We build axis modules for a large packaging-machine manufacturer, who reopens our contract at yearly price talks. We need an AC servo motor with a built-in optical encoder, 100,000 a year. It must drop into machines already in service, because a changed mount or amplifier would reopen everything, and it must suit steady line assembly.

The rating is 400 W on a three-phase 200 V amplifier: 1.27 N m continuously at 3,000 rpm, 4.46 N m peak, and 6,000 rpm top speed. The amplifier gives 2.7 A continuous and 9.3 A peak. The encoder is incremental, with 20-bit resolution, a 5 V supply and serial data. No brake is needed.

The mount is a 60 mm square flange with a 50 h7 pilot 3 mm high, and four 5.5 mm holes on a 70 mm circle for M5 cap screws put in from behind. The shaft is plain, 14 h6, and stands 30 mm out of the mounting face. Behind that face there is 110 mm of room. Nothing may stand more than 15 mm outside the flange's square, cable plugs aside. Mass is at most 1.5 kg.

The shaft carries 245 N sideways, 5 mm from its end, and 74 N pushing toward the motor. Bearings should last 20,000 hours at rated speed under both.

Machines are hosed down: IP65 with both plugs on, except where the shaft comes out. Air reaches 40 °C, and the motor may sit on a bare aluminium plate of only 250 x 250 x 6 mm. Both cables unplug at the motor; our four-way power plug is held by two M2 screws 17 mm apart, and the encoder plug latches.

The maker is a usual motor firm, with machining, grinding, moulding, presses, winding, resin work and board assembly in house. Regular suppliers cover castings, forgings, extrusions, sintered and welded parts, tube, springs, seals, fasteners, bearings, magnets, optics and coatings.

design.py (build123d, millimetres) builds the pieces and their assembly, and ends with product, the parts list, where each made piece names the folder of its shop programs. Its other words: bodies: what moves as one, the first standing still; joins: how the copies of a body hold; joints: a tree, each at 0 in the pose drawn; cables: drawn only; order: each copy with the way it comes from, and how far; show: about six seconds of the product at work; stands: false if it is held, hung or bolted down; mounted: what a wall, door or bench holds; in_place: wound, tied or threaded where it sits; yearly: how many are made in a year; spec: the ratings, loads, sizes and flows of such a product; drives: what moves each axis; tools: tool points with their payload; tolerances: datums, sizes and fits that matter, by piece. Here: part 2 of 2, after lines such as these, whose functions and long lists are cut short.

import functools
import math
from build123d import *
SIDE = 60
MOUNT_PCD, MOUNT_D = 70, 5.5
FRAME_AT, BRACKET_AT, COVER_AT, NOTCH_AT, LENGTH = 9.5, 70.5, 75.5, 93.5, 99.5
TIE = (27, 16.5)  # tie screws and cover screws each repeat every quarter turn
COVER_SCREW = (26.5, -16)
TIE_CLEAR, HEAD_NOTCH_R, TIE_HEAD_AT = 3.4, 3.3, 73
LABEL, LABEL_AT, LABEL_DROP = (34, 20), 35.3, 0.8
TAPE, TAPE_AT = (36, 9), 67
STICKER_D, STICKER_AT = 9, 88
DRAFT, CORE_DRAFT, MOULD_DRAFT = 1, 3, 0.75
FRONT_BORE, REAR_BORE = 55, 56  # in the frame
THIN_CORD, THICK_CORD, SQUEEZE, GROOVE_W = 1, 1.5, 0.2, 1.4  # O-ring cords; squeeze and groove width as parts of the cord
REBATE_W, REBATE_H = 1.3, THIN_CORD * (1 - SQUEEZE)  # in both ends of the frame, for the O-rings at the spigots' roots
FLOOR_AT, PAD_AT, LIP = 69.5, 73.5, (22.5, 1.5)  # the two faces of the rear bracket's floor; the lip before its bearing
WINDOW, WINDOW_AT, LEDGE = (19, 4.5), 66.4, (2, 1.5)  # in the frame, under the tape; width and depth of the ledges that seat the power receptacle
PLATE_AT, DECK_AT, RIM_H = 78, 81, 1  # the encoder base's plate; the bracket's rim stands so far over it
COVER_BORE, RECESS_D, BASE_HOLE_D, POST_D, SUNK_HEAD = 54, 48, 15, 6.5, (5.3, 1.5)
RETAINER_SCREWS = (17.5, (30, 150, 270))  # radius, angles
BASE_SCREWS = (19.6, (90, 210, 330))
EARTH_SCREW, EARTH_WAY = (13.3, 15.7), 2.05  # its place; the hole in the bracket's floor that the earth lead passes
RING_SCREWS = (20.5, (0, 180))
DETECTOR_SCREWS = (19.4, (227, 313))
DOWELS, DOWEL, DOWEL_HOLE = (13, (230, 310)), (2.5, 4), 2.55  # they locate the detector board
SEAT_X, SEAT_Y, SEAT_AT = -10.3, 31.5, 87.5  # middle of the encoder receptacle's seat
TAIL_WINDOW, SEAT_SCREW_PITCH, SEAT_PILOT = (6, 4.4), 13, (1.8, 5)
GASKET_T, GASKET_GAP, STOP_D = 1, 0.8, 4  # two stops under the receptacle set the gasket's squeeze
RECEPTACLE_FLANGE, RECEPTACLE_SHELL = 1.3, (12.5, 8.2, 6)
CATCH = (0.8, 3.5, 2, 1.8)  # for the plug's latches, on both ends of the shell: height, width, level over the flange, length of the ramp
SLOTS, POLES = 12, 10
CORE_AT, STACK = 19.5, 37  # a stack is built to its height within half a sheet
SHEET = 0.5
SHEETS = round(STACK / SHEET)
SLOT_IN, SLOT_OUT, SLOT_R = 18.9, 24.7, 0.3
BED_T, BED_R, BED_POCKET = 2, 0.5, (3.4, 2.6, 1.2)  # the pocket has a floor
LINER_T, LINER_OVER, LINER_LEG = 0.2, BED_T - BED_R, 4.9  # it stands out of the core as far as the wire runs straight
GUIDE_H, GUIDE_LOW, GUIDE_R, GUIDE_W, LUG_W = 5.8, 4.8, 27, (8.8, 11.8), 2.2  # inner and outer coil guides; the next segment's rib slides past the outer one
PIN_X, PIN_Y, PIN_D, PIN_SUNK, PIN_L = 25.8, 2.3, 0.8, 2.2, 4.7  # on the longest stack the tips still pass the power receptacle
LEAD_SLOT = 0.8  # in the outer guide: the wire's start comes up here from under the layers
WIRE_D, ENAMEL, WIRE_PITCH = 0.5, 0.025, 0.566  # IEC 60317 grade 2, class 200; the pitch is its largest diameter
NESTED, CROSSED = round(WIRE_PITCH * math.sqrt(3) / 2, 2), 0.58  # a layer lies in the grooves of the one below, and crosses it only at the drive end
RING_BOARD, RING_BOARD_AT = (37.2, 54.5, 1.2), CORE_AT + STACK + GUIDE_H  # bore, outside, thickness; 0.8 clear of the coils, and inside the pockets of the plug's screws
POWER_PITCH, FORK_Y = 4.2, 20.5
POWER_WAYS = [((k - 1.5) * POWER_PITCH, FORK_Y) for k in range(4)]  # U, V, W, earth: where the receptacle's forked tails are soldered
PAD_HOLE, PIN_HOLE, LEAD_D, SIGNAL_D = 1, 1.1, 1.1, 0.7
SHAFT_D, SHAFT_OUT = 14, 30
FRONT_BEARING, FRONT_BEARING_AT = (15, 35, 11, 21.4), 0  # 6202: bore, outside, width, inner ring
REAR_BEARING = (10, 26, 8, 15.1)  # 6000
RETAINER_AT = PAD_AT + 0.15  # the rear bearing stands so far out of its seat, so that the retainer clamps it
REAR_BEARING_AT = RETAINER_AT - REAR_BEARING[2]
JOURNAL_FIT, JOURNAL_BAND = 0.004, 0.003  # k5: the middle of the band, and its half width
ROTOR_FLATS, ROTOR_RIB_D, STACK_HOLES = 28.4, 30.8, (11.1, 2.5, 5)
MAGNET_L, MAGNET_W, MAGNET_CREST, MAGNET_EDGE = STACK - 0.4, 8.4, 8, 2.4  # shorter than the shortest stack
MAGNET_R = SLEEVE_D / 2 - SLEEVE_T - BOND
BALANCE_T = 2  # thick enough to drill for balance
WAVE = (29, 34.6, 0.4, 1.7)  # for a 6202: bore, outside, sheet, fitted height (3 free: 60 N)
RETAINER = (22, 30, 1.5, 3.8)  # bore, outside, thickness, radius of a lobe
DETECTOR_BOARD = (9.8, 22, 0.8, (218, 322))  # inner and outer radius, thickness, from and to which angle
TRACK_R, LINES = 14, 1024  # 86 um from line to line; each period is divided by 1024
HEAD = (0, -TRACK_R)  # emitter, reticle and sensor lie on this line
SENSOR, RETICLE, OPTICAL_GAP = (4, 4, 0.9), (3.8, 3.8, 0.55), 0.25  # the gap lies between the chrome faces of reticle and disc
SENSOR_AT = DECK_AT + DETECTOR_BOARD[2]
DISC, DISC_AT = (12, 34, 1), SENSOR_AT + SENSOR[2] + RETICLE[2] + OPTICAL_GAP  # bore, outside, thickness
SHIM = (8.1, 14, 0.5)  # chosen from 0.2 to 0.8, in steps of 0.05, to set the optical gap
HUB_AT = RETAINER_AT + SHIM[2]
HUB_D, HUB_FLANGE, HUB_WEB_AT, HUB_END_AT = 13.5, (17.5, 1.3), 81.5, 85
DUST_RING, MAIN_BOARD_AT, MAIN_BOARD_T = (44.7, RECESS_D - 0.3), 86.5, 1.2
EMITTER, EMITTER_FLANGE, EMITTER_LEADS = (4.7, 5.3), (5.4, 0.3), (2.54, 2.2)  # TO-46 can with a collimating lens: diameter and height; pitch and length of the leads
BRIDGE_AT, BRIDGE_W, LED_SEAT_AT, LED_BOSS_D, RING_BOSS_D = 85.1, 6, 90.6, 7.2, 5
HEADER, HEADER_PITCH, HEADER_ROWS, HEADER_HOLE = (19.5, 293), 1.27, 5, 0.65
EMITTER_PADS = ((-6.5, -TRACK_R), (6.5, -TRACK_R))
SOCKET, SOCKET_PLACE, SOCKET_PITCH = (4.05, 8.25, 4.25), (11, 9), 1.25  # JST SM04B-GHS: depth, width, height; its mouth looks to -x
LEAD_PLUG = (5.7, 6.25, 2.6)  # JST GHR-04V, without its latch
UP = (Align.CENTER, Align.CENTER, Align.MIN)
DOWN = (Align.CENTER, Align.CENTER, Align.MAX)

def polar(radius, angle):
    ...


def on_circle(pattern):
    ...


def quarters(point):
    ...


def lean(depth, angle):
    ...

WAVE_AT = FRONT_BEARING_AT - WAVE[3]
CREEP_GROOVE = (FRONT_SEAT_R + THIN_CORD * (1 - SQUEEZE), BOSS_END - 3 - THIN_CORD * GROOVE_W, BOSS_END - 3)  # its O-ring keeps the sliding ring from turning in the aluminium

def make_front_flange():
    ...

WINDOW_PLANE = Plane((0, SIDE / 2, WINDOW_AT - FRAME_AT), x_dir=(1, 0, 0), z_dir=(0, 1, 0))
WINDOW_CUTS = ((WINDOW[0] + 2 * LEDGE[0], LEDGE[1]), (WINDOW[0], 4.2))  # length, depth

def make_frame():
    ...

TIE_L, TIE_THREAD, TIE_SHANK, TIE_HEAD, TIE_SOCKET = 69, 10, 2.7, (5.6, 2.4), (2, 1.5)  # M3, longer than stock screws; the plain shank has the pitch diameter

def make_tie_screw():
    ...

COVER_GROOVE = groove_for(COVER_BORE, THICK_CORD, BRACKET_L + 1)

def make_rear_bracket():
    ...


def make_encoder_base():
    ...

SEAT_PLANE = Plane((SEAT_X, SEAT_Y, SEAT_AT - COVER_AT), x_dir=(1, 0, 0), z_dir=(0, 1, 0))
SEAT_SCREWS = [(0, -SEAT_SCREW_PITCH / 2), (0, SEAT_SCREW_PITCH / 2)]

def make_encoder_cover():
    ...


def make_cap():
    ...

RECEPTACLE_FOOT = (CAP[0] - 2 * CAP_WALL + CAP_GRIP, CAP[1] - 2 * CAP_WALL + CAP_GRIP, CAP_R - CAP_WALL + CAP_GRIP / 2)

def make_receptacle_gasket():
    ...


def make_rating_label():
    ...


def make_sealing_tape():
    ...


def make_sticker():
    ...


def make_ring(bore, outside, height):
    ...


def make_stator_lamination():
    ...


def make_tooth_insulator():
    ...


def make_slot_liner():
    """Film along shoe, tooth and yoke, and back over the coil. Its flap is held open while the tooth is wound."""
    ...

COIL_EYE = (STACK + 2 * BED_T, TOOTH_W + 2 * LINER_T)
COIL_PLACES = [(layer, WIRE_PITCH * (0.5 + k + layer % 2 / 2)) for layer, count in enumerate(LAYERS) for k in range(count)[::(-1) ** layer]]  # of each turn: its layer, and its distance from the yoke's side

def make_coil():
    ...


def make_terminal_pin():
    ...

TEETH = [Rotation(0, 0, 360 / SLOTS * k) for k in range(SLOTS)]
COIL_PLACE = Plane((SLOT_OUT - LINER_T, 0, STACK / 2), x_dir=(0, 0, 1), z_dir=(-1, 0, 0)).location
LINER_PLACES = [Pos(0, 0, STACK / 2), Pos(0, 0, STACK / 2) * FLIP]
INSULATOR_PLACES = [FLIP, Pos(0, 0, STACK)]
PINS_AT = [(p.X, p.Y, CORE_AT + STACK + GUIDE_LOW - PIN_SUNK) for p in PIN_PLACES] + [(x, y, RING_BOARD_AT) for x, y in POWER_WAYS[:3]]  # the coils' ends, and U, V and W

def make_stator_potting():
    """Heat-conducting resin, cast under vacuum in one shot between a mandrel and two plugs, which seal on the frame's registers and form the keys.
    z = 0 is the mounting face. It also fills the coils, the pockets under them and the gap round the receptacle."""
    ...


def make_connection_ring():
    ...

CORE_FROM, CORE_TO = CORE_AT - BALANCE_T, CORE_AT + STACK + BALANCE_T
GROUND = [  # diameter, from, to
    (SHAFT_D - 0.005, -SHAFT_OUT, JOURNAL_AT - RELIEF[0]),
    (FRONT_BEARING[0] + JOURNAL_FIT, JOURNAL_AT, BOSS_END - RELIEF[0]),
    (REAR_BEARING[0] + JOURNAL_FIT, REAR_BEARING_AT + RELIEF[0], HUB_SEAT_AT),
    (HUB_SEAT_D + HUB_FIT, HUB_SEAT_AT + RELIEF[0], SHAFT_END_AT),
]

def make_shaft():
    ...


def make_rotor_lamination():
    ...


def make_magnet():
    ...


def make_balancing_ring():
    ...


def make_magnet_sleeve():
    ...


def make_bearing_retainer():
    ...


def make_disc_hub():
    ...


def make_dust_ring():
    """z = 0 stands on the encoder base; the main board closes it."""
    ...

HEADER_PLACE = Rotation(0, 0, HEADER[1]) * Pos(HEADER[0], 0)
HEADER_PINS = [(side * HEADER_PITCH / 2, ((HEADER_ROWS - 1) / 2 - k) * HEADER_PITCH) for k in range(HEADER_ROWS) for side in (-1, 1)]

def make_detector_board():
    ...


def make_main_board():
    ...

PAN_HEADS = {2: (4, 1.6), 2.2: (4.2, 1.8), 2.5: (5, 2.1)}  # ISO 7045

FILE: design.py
def make_pan_screw(d, length):
    across, high = PAN_HEADS[d]
    with BuildPart() as screw:
        Cylinder(across / 2, high, align=UP)
        fillet(screw.edges().sort_by(Axis.Z)[-1], 0.55 * high)
        Cylinder(d / 2, length, align=DOWN)
        chamfer(screw.edges().sort_by(Axis.Z)[0], 0.12 * d)
        with Locations((0, 0, high)):
            with PolarLocations(0, 2, 0, 180):
                Box(0.5 * across, 0.12 * across, 0.55 * high, align=DOWN, mode=Mode.SUBTRACT)
    return screw.part


def make_hub_screw():
    with BuildPart() as screw:  # ISO 4762 M3 x 10
        Cylinder(2.75, 3, align=UP)
        Cylinder(1.5, 10, align=DOWN)
        chamfer([screw.edges().sort_by(Axis.Z)[k] for k in (0, -1)], 0.3)
        with BuildSketch(Plane.XY.offset(3)):
            RegularPolygon(1.25, 6, major_radius=False)
        extrude(amount=-1.6, mode=Mode.SUBTRACT)
    return screw.part


def make_inner_ring(bearing):
    return make_ring(bearing[0], bearing[3], bearing[2])


def make_outer_ring(bearing):
    with BuildPart() as ring:  # with its shields
        add(make_ring(bearing[3] + 0.55, bearing[1], bearing[2]))
        chamfer(ring.edges().filter_by(GeomType.CIRCLE).group_by(SortBy.RADIUS)[-1], 0.3)
    return ring.part


def make_wave_washer():
    bore, outside, thick, high = WAVE
    rise = (high - thick) / 2
    rims = [Edge.make_spline([(*polar(d / 2, a), rise + rise * math.cos(math.radians(3 * a))) for a in range(0, 360, 10)], periodic=True) for d in (bore, outside)]
    with BuildPart() as washer:
        extrude(Face.make_surface_from_curves(*rims), amount=thick, dir=(0, 0, 1))
    return washer.part


def make_o_ring(bore, cord):
    with BuildPart() as ring:
        Torus((bore + cord) / 2, cord / 2)
    return ring.part


def make_emitter():
    with BuildPart() as led:  # z = 0 is its flange's seat, and the lens looks to -z
        Cylinder(EMITTER[0] / 2, EMITTER[1], align=DOWN)
        fillet(led.edges().sort_by(Axis.Z)[0], 1.6)
        Cylinder(EMITTER_FLANGE[0] / 2, EMITTER_FLANGE[1], align=UP)
        with GridLocations(EMITTER_LEADS[0], 0, 2, 1):
            Cylinder(0.22, EMITTER_FLANGE[1] + EMITTER_LEADS[1], align=UP)
    return led.part


def make_block(size):
    with BuildPart() as block:
        Box(*size, align=UP)
    return block.part


def make_dowel():
    with BuildPart() as dowel:  # ISO 2338
        Cylinder(DOWEL[0] / 2, DOWEL[1], align=UP)
        chamfer(dowel.edges().filter_by(GeomType.CIRCLE), 0.2)
    return dowel.part


TAG_WAY, TAG_T = Vector(POWER_WAYS[-1]) - Vector(EARTH_SCREW), 0.3  # the tag's eye lies behind the receptacle's earth tail
LOCK_WASHER = (2.7, 6, 0.5)  # DIN 137 M2.5, pressed flat


def make_earth_tag():
    eye = TAG_WAY.length
    with BuildPart() as tag:  # solder tag M2.5
        with BuildSketch():
            Circle(2.4)
            SlotCenterPoint((eye / 2, 0), (eye, 0), 2.5)
            Circle(1.35, mode=Mode.SUBTRACT)
            with Locations((eye, 0)):
                Circle(0.6, mode=Mode.SUBTRACT)
        extrude(amount=TAG_T)
    return tag.part


POWER = Pos(0, 0, FRAME_AT) * WINDOW_PLANE.location
POWER_BODY, POWER_MOUTH, POWER_PLAY = 7.2, (17, 3.1, 5.5), 0.1  # depths are measured from the frame's face
FORK = (1.8, 0.5, 0.8)  # a tail: width, thickness, length past the pin that it straddles


def make_power_receptacle():
    """The contacts are 3.2 apart and lie 2 under the rim; the plug's gasket bears on the frame's flat, all round the window."""
    tip = FORK_Y - FORK[2] - SIDE / 2
    with BuildPart() as receptacle:
        for length, depth in (WINDOW_CUTS[0], (WINDOW[0], POWER_BODY)):  # its ears lie on the ledges
            with BuildSketch(Plane.XY.offset(-POWER_PLAY)):
                SlotOverall(length - POWER_PLAY, WINDOW[1] - POWER_PLAY)
            extrude(amount=POWER_PLAY - depth)
        with BuildSketch():
            SlotOverall(*POWER_MOUTH[:2])
            with Locations((POWER_PITCH, POWER_MOUTH[1] / 2)):
                Rectangle(1, 1.2, mode=Mode.SUBTRACT)  # key
        extrude(amount=-POWER_MOUTH[2], mode=Mode.SUBTRACT)
        with Locations(*[(x, 0, -2) for x, _ in POWER_WAYS]):
            Cylinder(0.5, POWER_BODY - 2, align=DOWN)
        with Locations(*[(x, 0, tip) for x, _ in POWER_WAYS]):
            Box(*FORK[:2], -tip - POWER_BODY, align=UP)
            Box(PIN_D + 0.04, FORK[1], FORK[2] + PIN_D / 2 + 0.02, align=UP, mode=Mode.SUBTRACT)
    return receptacle.part


SIGNAL_PINS = [(x, y) for y in (-0.8, 0.8) for x in (-1.6, 0, 1.6)]  # 5 V, 0 V, two for the battery of an absolute encoder, data +, data -
SIGNAL_TAIL = 3.5


def make_encoder_receptacle():
    width, depth, high = RECEPTACLE_SHELL
    with BuildPart() as receptacle:
        with BuildSketch():
            RectangleRounded(*RECEPTACLE_FOOT)
        extrude(amount=RECEPTACLE_FLANGE)
        with Locations(*SEAT_SCREWS):
            Cylinder(STOP_D / 2, GASKET_GAP, align=DOWN)
            Hole(1.2)
        with BuildSketch(Plane.XY.offset(RECEPTACLE_FLANGE)):
            RectangleRounded(width, depth, 2)
            RectangleRounded(width - 2, depth - 2, 1, mode=Mode.SUBTRACT)
            with Locations((0, depth / 2 - 1.2)):
                Rectangle(1.2, 1.2)  # key
        extrude(amount=high)
        with BuildSketch(Plane.XZ):  # the plug's two latches ride over these ramps, and hook behind them
            with Locations((0, RECEPTACLE_FLANGE + CATCH[2])):
                Polygon((width / 2, 0), (width / 2 + CATCH[0], 0), (width / 2 + CATCH[0], 0.3), (width / 2, CATCH[3]), align=None)
            mirror(about=Plane.YZ)
        extrude(amount=CATCH[1] / 2, both=True)
        with BuildSketch():
            RectangleRounded(TAIL_WINDOW[0] - 0.5, TAIL_WINDOW[1] - 0.5, 1)
        extrude(amount=1 - SIGNAL_TAIL)
        with Locations(*[(x, y, -SIGNAL_TAIL) for x, y in SIGNAL_PINS]):
            Cylinder(0.3, SIGNAL_TAIL + high, align=UP)
    return receptacle.part


STRIP = (3.4, HEADER_ROWS * HEADER_PITCH)  # 1.27 mm strips: width, length
HEADER_H, HEADER_PIN, STACKING_H, TAIL_OUT = 1, (0.4, 0.4, 3), 3.4, 0.4
CONTACT_GRIP = 0.03  # the socket's spring contacts close so far under a pin


def make_stacking_header():
    tail = DETECTOR_BOARD[2] + TAIL_OUT
    with BuildPart() as header:
        Box(*STRIP, HEADER_H, align=UP)
        with Locations(*[(x, y, -tail) for x, y in HEADER_PINS]):
            Box(*HEADER_PIN[:2], tail + HEADER_H + HEADER_PIN[2], align=UP)
    return header.part


def make_stacking_socket():
    with BuildPart() as socket:  # it hangs under the main board
        Box(*STRIP, STACKING_H, align=DOWN)
        with Locations(*[(x, y, -STACKING_H) for x, y in HEADER_PINS]):
            Box(HEADER_PIN[0] - CONTACT_GRIP, *HEADER_PIN[1:], align=UP, mode=Mode.SUBTRACT)
        with Locations(*HEADER_PINS):
            Box(*HEADER_PIN[:2], MAIN_BOARD_T + TAIL_OUT, align=UP)
    return socket.part


PLUG_IN = 3.2


def make_lead_socket():
    with BuildPart() as socket:  # side entry, 1.25 mm pitch; the origin is the middle of its mouth
        Box(*SOCKET, align=(Align.MIN, Align.CENTER, Align.CENTER))
        Box(PLUG_IN, *LEAD_PLUG[1:], align=(Align.MIN, Align.CENTER, Align.CENTER), mode=Mode.SUBTRACT)
        with Locations((0, 0, 0.5)):
            Box(PLUG_IN, LEAD_PLUG[1] + 0.5, 0.7, align=(Align.MIN, Align.CENTER, Align.CENTER), mode=Mode.SUBTRACT)  # keyways
    return socket.part


def make_lead_plug():
    with BuildPart() as plug:  # the origin is the middle of its nose
        Box(LEAD_PLUG[0], LEAD_PLUG[1] + 0.03, LEAD_PLUG[2] + 0.03, align=(Align.MAX, Align.CENTER, Align.CENTER))
        with Locations((0, 0, 0.5)):
            Box(LEAD_PLUG[0], LEAD_PLUG[1] + 0.3, 0.5, align=(Align.MAX, Align.CENTER, Align.CENTER))  # keys
    return plug.part


# ================================================================ assembly
MOTOR = Plane((0, 0, SIDE / 2), x_dir=(-1, 0, 0), z_dir=(0, 1, 0)).location  # the shaft points to -y


def at(depth, point=(0, 0)):
    return MOTOR * Pos(point[0], point[1], depth)


def middle(groove):
    return (groove[1] + groove[2]) / 2


SEAT = at(COVER_AT) * SEAT_PLANE.location
BOARD_TOP_AT = MAIN_BOARD_AT + MAIN_BOARD_T
SOCKET_AT = BOARD_TOP_AT + SOCKET[2] / 2
LABEL_SIDE = Rotation(0, -90, 0)

if __name__ == "__main__":
    stator_lamination, rotor_lamination, magnet, pin = make_stator_lamination(), make_rotor_lamination(), make_magnet(), make_terminal_pin()
    insulator, liner, coil, balancing_ring = make_tooth_insulator(), make_slot_liner(), make_coil(), make_balancing_ring()
    tie_screw, cover_screw, retainer_screw, base_screw = make_tie_screw(), make_pan_screw(2.5, 22), make_pan_screw(2.5, 6), make_pan_screw(2.5, 10)
    detector_screw, board_screw, receptacle_screw, dowel = make_pan_screw(2, 4), make_pan_screw(2, 10), make_pan_screw(2.2, 6.5), make_dowel()
    assembly = Compound(children=[
        at(FRAME_AT) * make_frame(),  # Frame-1
        at(0) * make_front_flange(),  # Front flange-1
        at(BRACKET_AT) * make_rear_bracket(),  # Rear bracket-1
        at(PAD_AT) * make_encoder_base(),  # Encoder base-1
        at(COVER_AT) * make_encoder_cover(),  # Encoder cover-1
        SEAT * make_cap(),  # Cap-1
        *[at(TIE_HEAD_AT, p) * tie_screw for p in quarters(TIE)],  # Tie screw
        *[at(NOTCH_AT, p) * cover_screw for p in quarters(COVER_SCREW)],  # Cover screw
        at(LABEL_AT, (-SIDE / 2, -LABEL_DROP)) * LABEL_SIDE * make_rating_label(),  # Rating label-1
        at(TAPE_AT, (0, SIDE / 2)) * Rotation(-90, 0, 0) * make_sealing_tape(),  # Sealing tape-1
        at(STICKER_AT, (lean(STICKER_AT - COVER_AT, MOULD_DRAFT) - SIDE / 2, 0)) * Rotation(0, MOULD_DRAFT, 0) * LABEL_SIDE * make_sticker(),  # Sticker-1
        at(FRAME_AT + REBATE_H / 2) * make_o_ring(FRONT_BORE, THIN_CORD),  # Flange O-ring-1
        at(BRACKET_AT - REBATE_H / 2) * make_o_ring(REAR_BORE, THIN_CORD),  # Bracket O-ring-1
        at(BRACKET_AT + middle(COVER_GROOVE)) * make_o_ring(COVER_BORE - 2 * THICK_CORD, THICK_CORD),  # Cover O-ring-1
        *[at(CORE_AT + k * SHEET) * tooth * stator_lamination for tooth in TEETH for k in range(SHEETS)],  # Stator lamination
        *[at(CORE_AT) * tooth * end * insulator for tooth in TEETH for end in INSULATOR_PLACES],  # Tooth insulator
        *[at(CORE_AT) * tooth * place * liner for tooth in TEETH for place in LINER_PLACES],  # Slot liner
        *[at(CORE_AT) * tooth * COIL_PLACE * coil for tooth in TEETH],  # Coil
        *[at(depth, (x, y)) * pin for x, y, depth in PINS_AT],  # Terminal pin
        at(0) * make_stator_potting(),  # Stator potting-1
        at(RING_BOARD_AT) * make_connection_ring(),  # Connection ring-1
        at(0) * POWER * make_power_receptacle(),  # Power receptacle-1
        at(PAD_AT, EARTH_SCREW) * Rotation(0, 0, math.degrees(math.atan2(TAG_WAY.Y, TAG_WAY.X))) * make_earth_tag(),  # Earth tag-1
        at(PAD_AT + TAG_T, EARTH_SCREW) * make_ring(*LOCK_WASHER),  # Earth washer-1
        at(PAD_AT + TAG_T + LOCK_WASHER[2], EARTH_SCREW) * make_pan_screw(2.5, 6),  # Earth screw-1
        at(0) * make_shaft(),  # Shaft-1
        *[at(CORE_AT + k * SHEET) * rotor_lamination for k in range(SHEETS)],  # Rotor lamination
        *[at(depth) * balancing_ring for depth in (CORE_FROM, CORE_TO - BALANCE_T)],  # Balancing ring
        *[at(CORE_AT) * Rotation(0, 0, 360 / POLES * k) * magnet for k in range(POLES)],  # Magnet
        at(CORE_FROM) * make_magnet_sleeve(),  # Magnet sleeve-1
        at(FRONT_BEARING_AT) * make_inner_ring(FRONT_BEARING),  # Front bearing inner-1
        at(FRONT_BEARING_AT) * make_outer_ring(FRONT_BEARING),  # Front bearing outer-1
        at(middle(CREEP_GROOVE)) * make_o_ring(FRONT_BEARING[1], THIN_CORD),  # Bearing O-ring-1
        at(WAVE_AT) * make_wave_washer(),  # Wave washer-1
        at(REAR_BEARING_AT) * make_inner_ring(REAR_BEARING),  # Rear bearing inner-1
        at(REAR_BEARING_AT) * make_outer_ring(REAR_BEARING),  # Rear bearing outer-1
        at(RETAINER_AT) * make_bearing_retainer(),  # Bearing retainer-1
        *[at(RETAINER_AT + RETAINER[2], p) * retainer_screw for p in on_circle(RETAINER_SCREWS)],  # Retainer screw
        *[at(DECK_AT - SUNK_HEAD[1], p) * base_screw for p in on_circle(BASE_SCREWS)],  # Base screw
        *[at(PLATE_AT, p) * dowel for p in on_circle(DOWELS)],  # Dowel
        at(DECK_AT) * make_detector_board(),  # Detector board-1
        *[at(SENSOR_AT, p) * detector_screw for p in on_circle(DETECTOR_SCREWS)],  # Detector screw
        at(SENSOR_AT) * HEADER_PLACE * make_stacking_header(),  # Stacking header-1
        at(SENSOR_AT, HEAD) * make_block(SENSOR),  # Sensor-1
        at(SENSOR_AT + SENSOR[2], HEAD) * make_block(RETICLE),  # Reticle-1
        at(RETAINER_AT) * make_ring(*SHIM),  # Gap shim-1
        at(HUB_AT) * make_disc_hub(),  # Disc hub-1
        at(DISC_AT) * make_ring(*DISC),  # Code disc-1
        at(HUB_END_AT) * make_hub_screw(),  # Hub screw-1
        at(DECK_AT) * make_dust_ring(),  # Dust ring-1
        at(LED_SEAT_AT, HEAD) * make_emitter(),  # Emitter-1
        at(MAIN_BOARD_AT) * make_main_board(),  # Main board-1
        at(MAIN_BOARD_AT) * HEADER_PLACE * make_stacking_socket(),  # Stacking socket-1
        *[at(BOARD_TOP_AT, p) * board_screw for p in on_circle(RING_SCREWS)],  # Board screw
        at(SOCKET_AT, SOCKET_PLACE) * make_lead_socket(),  # Lead socket-1
        at(SOCKET_AT, SOCKET_PLACE) * Pos(PLUG_IN, 0) * make_lead_plug(),  # Lead plug-1
        SEAT * Pos(0, 0, (GASKET_GAP - GASKET_T) / 2) * make_receptacle_gasket(),  # Receptacle gasket-1
        SEAT * Pos(0, 0, GASKET_GAP) * make_encoder_receptacle(),  # Encoder receptacle-1
        *[SEAT * Pos(x, y, GASKET_GAP + RECEPTACLE_FLANGE) * receptacle_screw for x, y in SEAT_SCREWS],  # Receptacle screw
    ])


# ================================================================ product
def copies(name, count):
    return [f"{name}-{k + 1}" for k in range(count)]


def through(*points):
    """A cable's points, each a place and a direction in the motor's own axes."""
    return [["stator", list((MOTOR * Pos(*place)).position), [-way[0], way[2], way[1]]] for place, way in points]


def put(names, way=None, travel=15):
    return {"put": names if isinstance(names, list) else [names], **({"from": way, "travel": travel} if way else {})}


def radial(angle, x=1, y=0):
    """A direction in a tooth's or a magnet's own axes."""
    turned = (Rotation(0, 0, angle) * Pos(x, y)).position
    return [-turned.X, 0, turned.Y]


FRONT, REAR, TOP, LABELLED = [0, -1, 0], [0, 1, 0], [0, 0, 1], [1, 0, 0]
STATOR_SHEETS, ROTOR_SHEETS = copies("Stator lamination", SLOTS * SHEETS), copies("Rotor lamination", SHEETS)
SEGMENTS = [STATOR_SHEETS[k * SHEETS:(k + 1) * SHEETS] for k in range(SLOTS)]
MAGNETS, PINS = copies("Magnet", POLES), copies("Terminal pin", len(PINS_AT))
PHASE_PINS = PINS[2 * SLOTS:]


def segment_joins(k):
    sheets, front, rear = SEGMENTS[k], f"Tooth insulator-{2 * k + 1}", f"Tooth insulator-{2 * k + 2}"
    return [
        *[[a, b, "glue"] for a, b in zip(sheets, sheets[1:])],  # the strip has a bonding varnish, which sets in the die
        *[[sheet, "Frame-1", "glue"] for sheet in sheets],  # the frame is shrunk over the twelve segments, with heat-conducting resin in the seam
        [front, sheets[0], "glue"], [rear, sheets[-1], "glue"],  # located by the peg, held by the coil, and bonded by the potting
        *[[f"Coil-{k + 1}", part, "glue"] for part in (front, rear, f"Slot liner-{2 * k + 1}", f"Slot liner-{2 * k + 2}")],  # by the potting
        *[join for pin in PINS[2 * k:2 * k + 2] for join in ([pin, rear, "glue"], [pin, "Connection ring-1", "solder"])],
        ["Stator potting-1", front, "glue"], ["Stator potting-1", rear, "glue"],
    ]


def segment_steps(k):
    angle = 360 / SLOTS * k
    return {"group": f"tooth {k + 1}", "steps": [
        {"group": f"stack {k + 1}", "steps": [put(SEGMENTS[k][0]), *[put(sheet, REAR, 3) for sheet in SEGMENTS[k][1:]]]},
        put(f"@stack {k + 1}"),
        put(f"Slot liner-{2 * k + 1}", radial(angle, 0, 1), 8), put(f"Slot liner-{2 * k + 2}", radial(angle, 0, -1), 8),
        put(f"Tooth insulator-{2 * k + 1}", FRONT, 8), put(f"Tooth insulator-{2 * k + 2}", REAR, 8),
        put(PINS[2 * k:2 * k + 2], REAR, 8),
        {"put": [f"Coil-{k + 1}"], "in_place": "wound"},
    ]}


def coil_leads(k):
    outer, wrap = SLOT_OUT + LEAD_SLOT / 2, (GUIDE_LOW + GUIDE_H) / 2
    (x0, first), (x1, last) = ((SLOT_OUT - LINER_T - z, BED_T + WIRE_PITCH / 2 + layer * NESTED) for layer, z in (COIL_PLACES[0], COIL_PLACES[-1]))
    start = (((x0, 0, first), (1, 0, 0.3)), ((outer, 0, GUIDE_LOW - 0.8), (0, 0, 1)), ((PIN_X, -PIN_Y, wrap), (0.3, -1, 0)))
    finish = (((x1, BED_R - COIL_EYE[1] / 2, last), (0, 1, 0)), ((x1, 0, last), (0, 1, 0)), ((PIN_X, PIN_Y, wrap), (1, 0.7, 0)))
    tooth = Pos(0, 0, CORE_AT + STACK) * TEETH[k]
    return [{"d": WIRE_D, "finish": "copper", "through": through(*[(tuple((tooth * Pos(place)).position), tuple((TEETH[k] * Pos(way)).position)) for place, way in end])} for end in (start, finish)]


def earth_lead():
    """From the receptacle's earth tail straight back, out of the potting and through the bracket's floor, to the tag's eye."""
    return {"d": LEAD_D, "finish": "green plastic", "through": through(*[((*POWER_WAYS[-1], depth), (0, 0, 1)) for depth in (WINDOW_AT, PAD_AT + TAG_T)])}


def signal_lead(k, colour):
    """The loop lets the cover be laid aside to reach the plug."""
    x, y = SIGNAL_PINS[(0, 1, 4, 5)[k]]
    row, level = SOCKET_PLACE[1] + (k - 1.5) * SOCKET_PITCH, SEAT_AT + 5 - y
    return {"d": SIGNAL_D, "finish": colour, "through": through(
        ((SEAT_X + x, SEAT_Y + GASKET_GAP - SIGNAL_TAIL, SEAT_AT - y), (0, -1, 0)), ((SEAT_X + x, 23.5, SEAT_AT + 2.2 - y), (0, -1, 0.7)),
        ((x - 17, 3, level), (0, -1, 0)), ((-12, x - 3, level), (1, 0, 0)), ((-7 - x, 3, level), (0, 1, 0)), ((-1, row, level), (1, 0, 0)),
        ((SOCKET_PLACE[0] + PLUG_IN - LEAD_PLUG[0], row, SOCKET_AT), (1, 0, 0)))}


def emitter_lead(k, colour):
    x, y = EMITTER_PADS[k]
    lead, tip = math.copysign(EMITTER_LEADS[0] / 2, x), LED_SEAT_AT + EMITTER_FLANGE[1] + EMITTER_LEADS[1]
    return {"d": 0.6, "finish": colour, "through": through(
        ((lead, y, tip), (0, 0, 1)), (((lead + x) / 2, y, tip + 2.6), (math.copysign(1, x), 0, 0)), ((x, y, tip), (0, 0, -1)), ((x, y, BOARD_TOP_AT), (0, 0, -1)))}


def made(folder, material, finish, **more):
    return {"folder": folder, "material": material, "finish": finish, **more}


def bought(name, material, finish, grams, **more):
    return {"bought": name, "material": material, "finish": finish, "grams": grams, **more}


def thread(male, d, pitch, start, end):
    return {"male": male, "d": d, "pitch": pitch, "from": list(start), "to": list(end)}


BLACK = "#2b2b28 paint"
product = {
    "name": "AC servo motor, 400 W",
    "yearly": 100000,
    "pieces": {
        "Frame": made("frame", "aluminium 6063-T6", BLACK),
        "Front flange": made("front_flange", "aluminium A380", "aluminium", inside=BLACK, threads=[thread(False, 3, 0.5, (*p, 0), (*p, FRAME_AT)) for p in quarters(TIE)]),
        "Rear bracket": made("rear_bracket", "aluminium A380", BLACK),
        "Encoder base": made("encoder_base", "aluminium A380", "aluminium"),
        "Encoder cover": made("encoder_cover", "PBT-GF30 V0", "#2b2b28 plastic"),
        "Cap": made("cap", "TPE", "gloss black plastic"),
        "Tie screw": made("tie_screw", "bolt steel 23MnB4", "blackened steel", threads=[thread(True, 3, 0.5, (0, 0, -TIE_L), (0, 0, TIE_THREAD - TIE_L))]),
        "Rating label": made("rating_label", "PET", "#dcdcda plastic"),
        "Sealing tape": made("sealing_tape", "PET", "white plastic"),
        "Sticker": made("sticker", "PET", "#dcdcda plastic"),
        "Receptacle gasket": made("receptacle_gasket", "rubber NBR", "black rubber"),
        "Stator lamination": made("stator_lamination", "electrical steel M400-50A", "steel"),
        "Tooth insulator": made("tooth_insulator", "PBT-GF30 V0", "black plastic"),
        "Slot liner": made("slot_liner", "PET", "white plastic", flexible=True),
        "Coil": made("coil", "copper", "copper", flexible=True),
        "Terminal pin": made("terminal_pin", "brass C260", "tin"),
        "Connection ring": made("connection_ring", "FR4", "green"),
        "Shaft": made("shaft", "steel C45", "bright steel"),
        "Rotor lamination": made("rotor_lamination", "electrical steel M400-50A", "steel"),
        "Balancing ring": made("balancing_ring", "brass C260", "brass"),
        "Magnet sleeve": made("magnet_sleeve", "stainless steel 304", "stainless steel"),
        "Bearing retainer": made("bearing_retainer", "steel DC01", "zinc steel"),
        "Disc hub": made("disc_hub", "aluminium 6061-T6", "aluminium"),
        "Dust ring": made("dust_ring", "PBT-GF30", "black plastic"),
        "Detector board": made("detector_board", "FR4", "green"),
        "Main board": made("main_board", "FR4", "green"),
        "Magnet": bought(f"sintered NdFeB arc magnet N48SH, {MAGNET_L:g} x {MAGNET_W} x {MAGNET_R - ROTOR_FLATS / 2:g}", "neodymium", "nickel", 6.6),
        "Stator potting": bought("heat-conducting epoxy potting resin, class F, cast under vacuum", "epoxy resin", "#8a7f6a plastic", 22),
        "Code disc": bought(f"chrome-on-glass code disc 34 x 12 x 1, {LINES} lines, with index and U, V, W tracks for {POLES} poles", "glass", "clear", 2),
        # The beam's 4 degrees blur a line by 17 um of 86 across the gap, which leaves 93% of the contrast.
        "Emitter": bought("collimated infrared LED for encoders, TO-46 can with glass lens, 850 nm, beam 4 mm within 2 degrees, 50 mA, 125 C", "steel, glass", "nickel", 0.3),
        "Reticle": bought(f"chrome-on-glass scanning reticle 3.8 x 3.8 x 0.55, for {LINES} lines, index and U, V, W", "glass", "clear", 0.02),
        "Sensor": bought("encoder photodiode array with amplifiers, clear QFN-16: differential sine and cosine, index, U, V, W, 3.3 V, 125 C", "epoxy resin", "black plastic", 0.04),
        "Gap shim": bought("shim ring 8 x 14 x 0.5, steel, DIN 988", "steel", "bright steel", 0.4),
        "Dowel": {"bought": "ISO2338 2.5x4"},
        "Front bearing inner": {"bought": "BEARING 6202"},  # both bearings are shielded, and of radial clearance C3
        "Front bearing outer": {"bought": "BEARING 6202"},
        "Rear bearing inner": {"bought": "BEARING 6000"},
        "Rear bearing outer": {"bought": "BEARING 6000"},
        "Wave washer": bought("wave spring washer for bearing 6202, 34.6 x 29 x 0.4, 60 N", "spring steel", "bright steel", 0.9, flexible=True),
        "Bearing O-ring": {"bought": "ORING 35x1"},
        "Flange O-ring": {"bought": "ORING 55x1"},
        "Bracket O-ring": {"bought": "ORING 56x1"},
        "Cover O-ring": {"bought": "ORING 51x1.5"},
        "Power receptacle": bought("4-way keyed power receptacle with forked solder tails, 250 V 10 A", "PBT", "black plastic", 1),
        "Encoder receptacle": bought("6-way keyed latching encoder receptacle with flange, 30 V 1 A", "PBT", "black plastic", 2),
        "Lead socket": bought("4-way keyed board socket JST SM04B-GHS, 1.25 mm pitch, 1 A, 105 C", "PA6", "white plastic", 0.2),
        "Lead plug": bought("4-way keyed latching crimp plug JST GHR-04V, 1.25 mm pitch, 1 A, 105 C", "PBT", "white plastic", 0.1),
        "Stacking header": bought("pin header 2x5, 1.27 mm pitch, straight, 125 C", "PA6", "black plastic", 0.1),
        "Stacking socket": bought("pin socket 2x5, 1.27 mm pitch, 3.4 mm high, 125 C", "PA6", "black plastic", 0.2),
        "Earth tag": bought("solder tag M2.5, straight", "brass, tinned", "tinned", 0.08),  # its seat is masked against the paint
        "Cover screw": {"bought": "ISO7045 M2.5x22", "finish": "blackened steel"},
        "Retainer screw": {"bought": "ISO7045 M2.5x6"},
        "Base screw": {"bought": "ISO7045 M2.5x10"},
        "Earth washer": {"bought": "DIN137 M2.5"},
        "Earth screw": {"bought": "ISO7045 M2.5x6"},
        "Detector screw": {"bought": "ISO7045 M2x4"},
        "Board screw": {"bought": "ISO7045 M2x10"},
        "Hub screw": {"bought": "ISO4762 M3x10"},
        "Receptacle screw": {"bought": "TAPPING 2.2x6.5"},
    },
    "bodies": {
        "stator": ["Frame-1"],
        "rotor": ["Shaft-1", *ROTOR_SHEETS, *copies("Balancing ring", 2), *MAGNETS, "Magnet sleeve-1", "Front bearing inner-1", "Rear bearing inner-1", "Gap shim-1", "Disc hub-1", "Code disc-1", "Hub screw-1"],
    },

    "joins": [  # all metal threads but the earth screw's also have thread locker
        *[join for k in range(SLOTS) for join in segment_joins(k)],
        *[[a, b, "glue"] for a, b in zip(ROTOR_SHEETS, ROTOR_SHEETS[1:])],
        *[[part, "Shaft-1", "press"] for part in (*ROTOR_SHEETS, "Front bearing inner-1", "Rear bearing inner-1", "Disc hub-1")],
        ["Balancing ring-1", ROTOR_SHEETS[0], "glue"], ["Balancing ring-2", ROTOR_SHEETS[-1], "glue"],
        *[[magnet, ROTOR_SHEETS[SHEETS // 2], "magnet"] for magnet in MAGNETS],  # each is bonded to all the sheets, between two ribs
        *[[magnet, other, "glue"] for magnet in MAGNETS for other in ("Magnet sleeve-1", "Balancing ring-1")],
        ["Bearing O-ring-1", "Front bearing outer-1", "press"],  # a light grip against creeping; the ring still slides along under the wave washer
        ["Code disc-1", "Disc hub-1", "glue"],
        ["Emitter-1", "Dust ring-1", "glue"], ["Sensor-1", "Detector board-1", "solder"], ["Reticle-1", "Sensor-1", "glue"],
        *[[dowel, "Encoder base-1", "press"] for dowel in copies("Dowel", 2)],
        ["Stacking header-1", "Detector board-1", "solder"], ["Stacking socket-1", "Main board-1", "solder"], ["Stacking header-1", "Stacking socket-1", "press"],
        ["Lead socket-1", "Main board-1", "solder"], ["Lead plug-1", "Lead socket-1", "press"],  # the plug also latches
        *[[pin, part, "solder"] for pin in PHASE_PINS for part in ("Connection ring-1", "Power receptacle-1")],
        *[["Stator potting-1", part, "glue"] for part in ("Frame-1", "Power receptacle-1")],  # cast in
        ["Cap-1", "Encoder receptacle-1", "snap"],
        ["Rating label-1", "Frame-1", "glue"], ["Sealing tape-1", "Frame-1", "glue"], ["Sticker-1", "Encoder cover-1", "glue"],
    ],
    "joints": [{"name": "shaft", "type": "hinge", "on": "stator", "moves": "rotor", "at": [0, 0, SIDE / 2], "axis": [0, 1, 0]}],
    # 12 slots, 10 poles, 4 x 46 turns a phase, in star: 0.545 N m/A cold; the ratings hold at 2.7 and 9.3 A with the magnets at 80 C
    "drives": [{"joint": "shaft", "by": ["Coil-1", "Magnet-1"], "rated": 1.27, "peak": 4.46, "speed": 36000, "brake": False}],
    "tools": [{"on": "Shaft-1", "at": [0, 5 - SHAFT_OUT, SIDE / 2], "payload_kg": 25}],  # the shaft's rated side load of 245 N
    # Rails, both from the amplifier in its cabinet, which has the fuses and the overload trip, and whose safety input stops the drive:
    #   200 V three-phase, 2.7 A rated, 9.3 A peak: power receptacle - pins U, V, W - connection ring - pins - coils - star point, all in the potting; earth by its lead to the tag, which its own screw clamps to the rear bracket
    #   5 V, 0.15 A, and the serial data pair: encoder receptacle - four leads - plug and socket - main board; from there the emitter by two wires
    #   3.3 V from the main board's regulator: the detector board by the stacking header and socket, which bring back sine, cosine, index and U, V, W
    "cables": [
        earth_lead(),
        *[lead for k in range(SLOTS) for lead in coil_leads(k)],
        *[signal_lead(k, colour) for k, colour in enumerate(("red plastic", "black plastic", "blue plastic", "white plastic"))],
        *[emitter_lead(k, colour) for k, colour in enumerate(("black plastic", "red plastic"))],
    ],
    "order": [
        *[segment_steps(k) for k in range(SLOTS)],
        {"group": "stator ring", "steps": [put("@tooth 1"), *[put(f"@tooth {k + 1}", REAR, 51) for k in range(1, SLOTS)]]},
        {"group": "connections", "steps": [put("Connection ring-1"), put(PHASE_PINS, REAR)]},
        {"group": "wound frame", "steps": [
            put("Frame-1"), put("@stator ring", REAR, 60),
            put("@connections", REAR), put("Power receptacle-1", TOP),  # pins and tails are soldered from behind, in the open frame
            {"put": ["Stator potting-1"], "in_place": "poured"},  # the earth lead stands in the tool's rear plug
        ]},
        {"group": "rotor core", "steps": [put(ROTOR_SHEETS[0]), *[put(sheet, REAR, 3) for sheet in ROTOR_SHEETS[1:]]]},
        {"group": "flange", "steps": [put("Front flange-1"), put("Flange O-ring-1", REAR, 6), put("Wave washer-1", REAR, 18), put("Bearing O-ring-1", REAR, 8)]},
        {"group": "bracket", "steps": [
            put("Rear bracket-1"), put(["Rear bearing inner-1", "Rear bearing outer-1"], REAR, 20), put("Bearing retainer-1", REAR), put(copies("Retainer screw", 3), REAR), put("Bracket O-ring-1", FRONT, 8),
        ]},
        put("Shaft-1"), put("Balancing ring-1", REAR, 66), put("@rotor core", REAR, 66),  # the motor is built up round its shaft, whose own end takes the force of every press
        *[put(magnet, radial(360 / POLES * k), 8) for k, magnet in enumerate(MAGNETS)],
        put("Balancing ring-2", REAR, 30), put("Magnet sleeve-1", REAR, 66), put(["Front bearing inner-1", "Front bearing outer-1"], FRONT, 45),
        put("@bracket", REAR, 25),  # on the bare rotor: a sleeve presses the inner ring home, through the retainer's bore
        put("@wound frame", FRONT, 105), put("@flange", FRONT, 45), put(copies("Tie screw", 4), REAR, 80),  # the frame runs on a guide, so that the magnets can't strike its bore
        put("Earth tag-1", REAR), put("Earth washer-1", REAR), put("Earth screw-1", REAR, 20),  # the lead is soldered into the tag's eye before the screw is tightened
        {"group": "base", "steps": [put("Encoder base-1"), put(copies("Dowel", 2), REAR)]},
        put("@base", REAR), put(copies("Base screw", 3), REAR),
        {"group": "detector", "steps": [put("Detector board-1"), put("Sensor-1", REAR), put("Stacking header-1", REAR), put("Reticle-1", REAR)]},  # the reticle is set from the dowel holes, under a microscope
        put("@detector", REAR), put(copies("Detector screw", 2), REAR),
        put("Gap shim-1", REAR),  # chosen by the height from the bearing's inner ring to the reticle
        put("Disc hub-1", REAR, 20), put("Hub screw-1", REAR),  # the shaft's drive end stands on the anvil and is held there; the housing hangs free
        put("Code disc-1", REAR),  # centred while the shaft turns in its own bearings, turned to phase U with the rotor locked by direct current, and cured by UV; the angle that is left goes into the board's memory
        {"group": "holder", "steps": [put("Dust ring-1"), put("Emitter-1", REAR)]},
        put("@holder", REAR),
        {"group": "electronics", "steps": [put("Main board-1"), put("Lead socket-1", REAR), put("Stacking socket-1", FRONT)]},
        put("@electronics", REAR), put(copies("Board screw", 2), REAR), put("Lead plug-1", LABELLED, 6), put("Cover O-ring-1", REAR, 22),
        {"group": "cover", "steps": [put("Encoder cover-1"), put("Receptacle gasket-1", TOP), put("Encoder receptacle-1", TOP), put(copies("Receptacle screw", 2), TOP)]},
        put("@cover", REAR, 30), put(copies("Cover screw", 4), REAR, 35),
        put(["Rating label-1", "Sticker-1"], LABELLED), put("Sealing tape-1", TOP), put("Cap-1", TOP),
    ],
    "show": [
        {"move": {"shaft": 90}, "seconds": 0.8}, {"move": {"shaft": 180}, "seconds": 0.8}, {"move": {"shaft": -180}, "seconds": 1.4},
        {"move": {"shaft": 1800}, "seconds": 3, "steady": True},
    ],
    "tolerances": {"Shaft": {"features": [{"at": [d / 2, 0, (start + end) / 2], "size": [-JOURNAL_BAND, JOURNAL_BAND]} for d, start, end in GROUND[1:3]]}},
    "stands": False,
    "mounted": ["Front flange-1"],
    "spec": {
        "size": [SIDE, LENGTH + SHAFT_OUT, None], "grams": 1300, "volts": 200, "watts": 400, "ip": 65,  # with both plugs on, and not at the shaft
        "mates": [["Front flange-1", f"PCD {MOUNT_PCD}"]],
        "loads": [{"on": "Shaft-1", "newtons": 245, "way": [0, 0, -1], "at": [0, 5 - SHAFT_OUT, SIDE / 2]}, {"on": "Shaft-1", "newtons": 74, "way": [0, 1, 0], "at": [0, -SHAFT_OUT, SIDE / 2]}],
    },
}
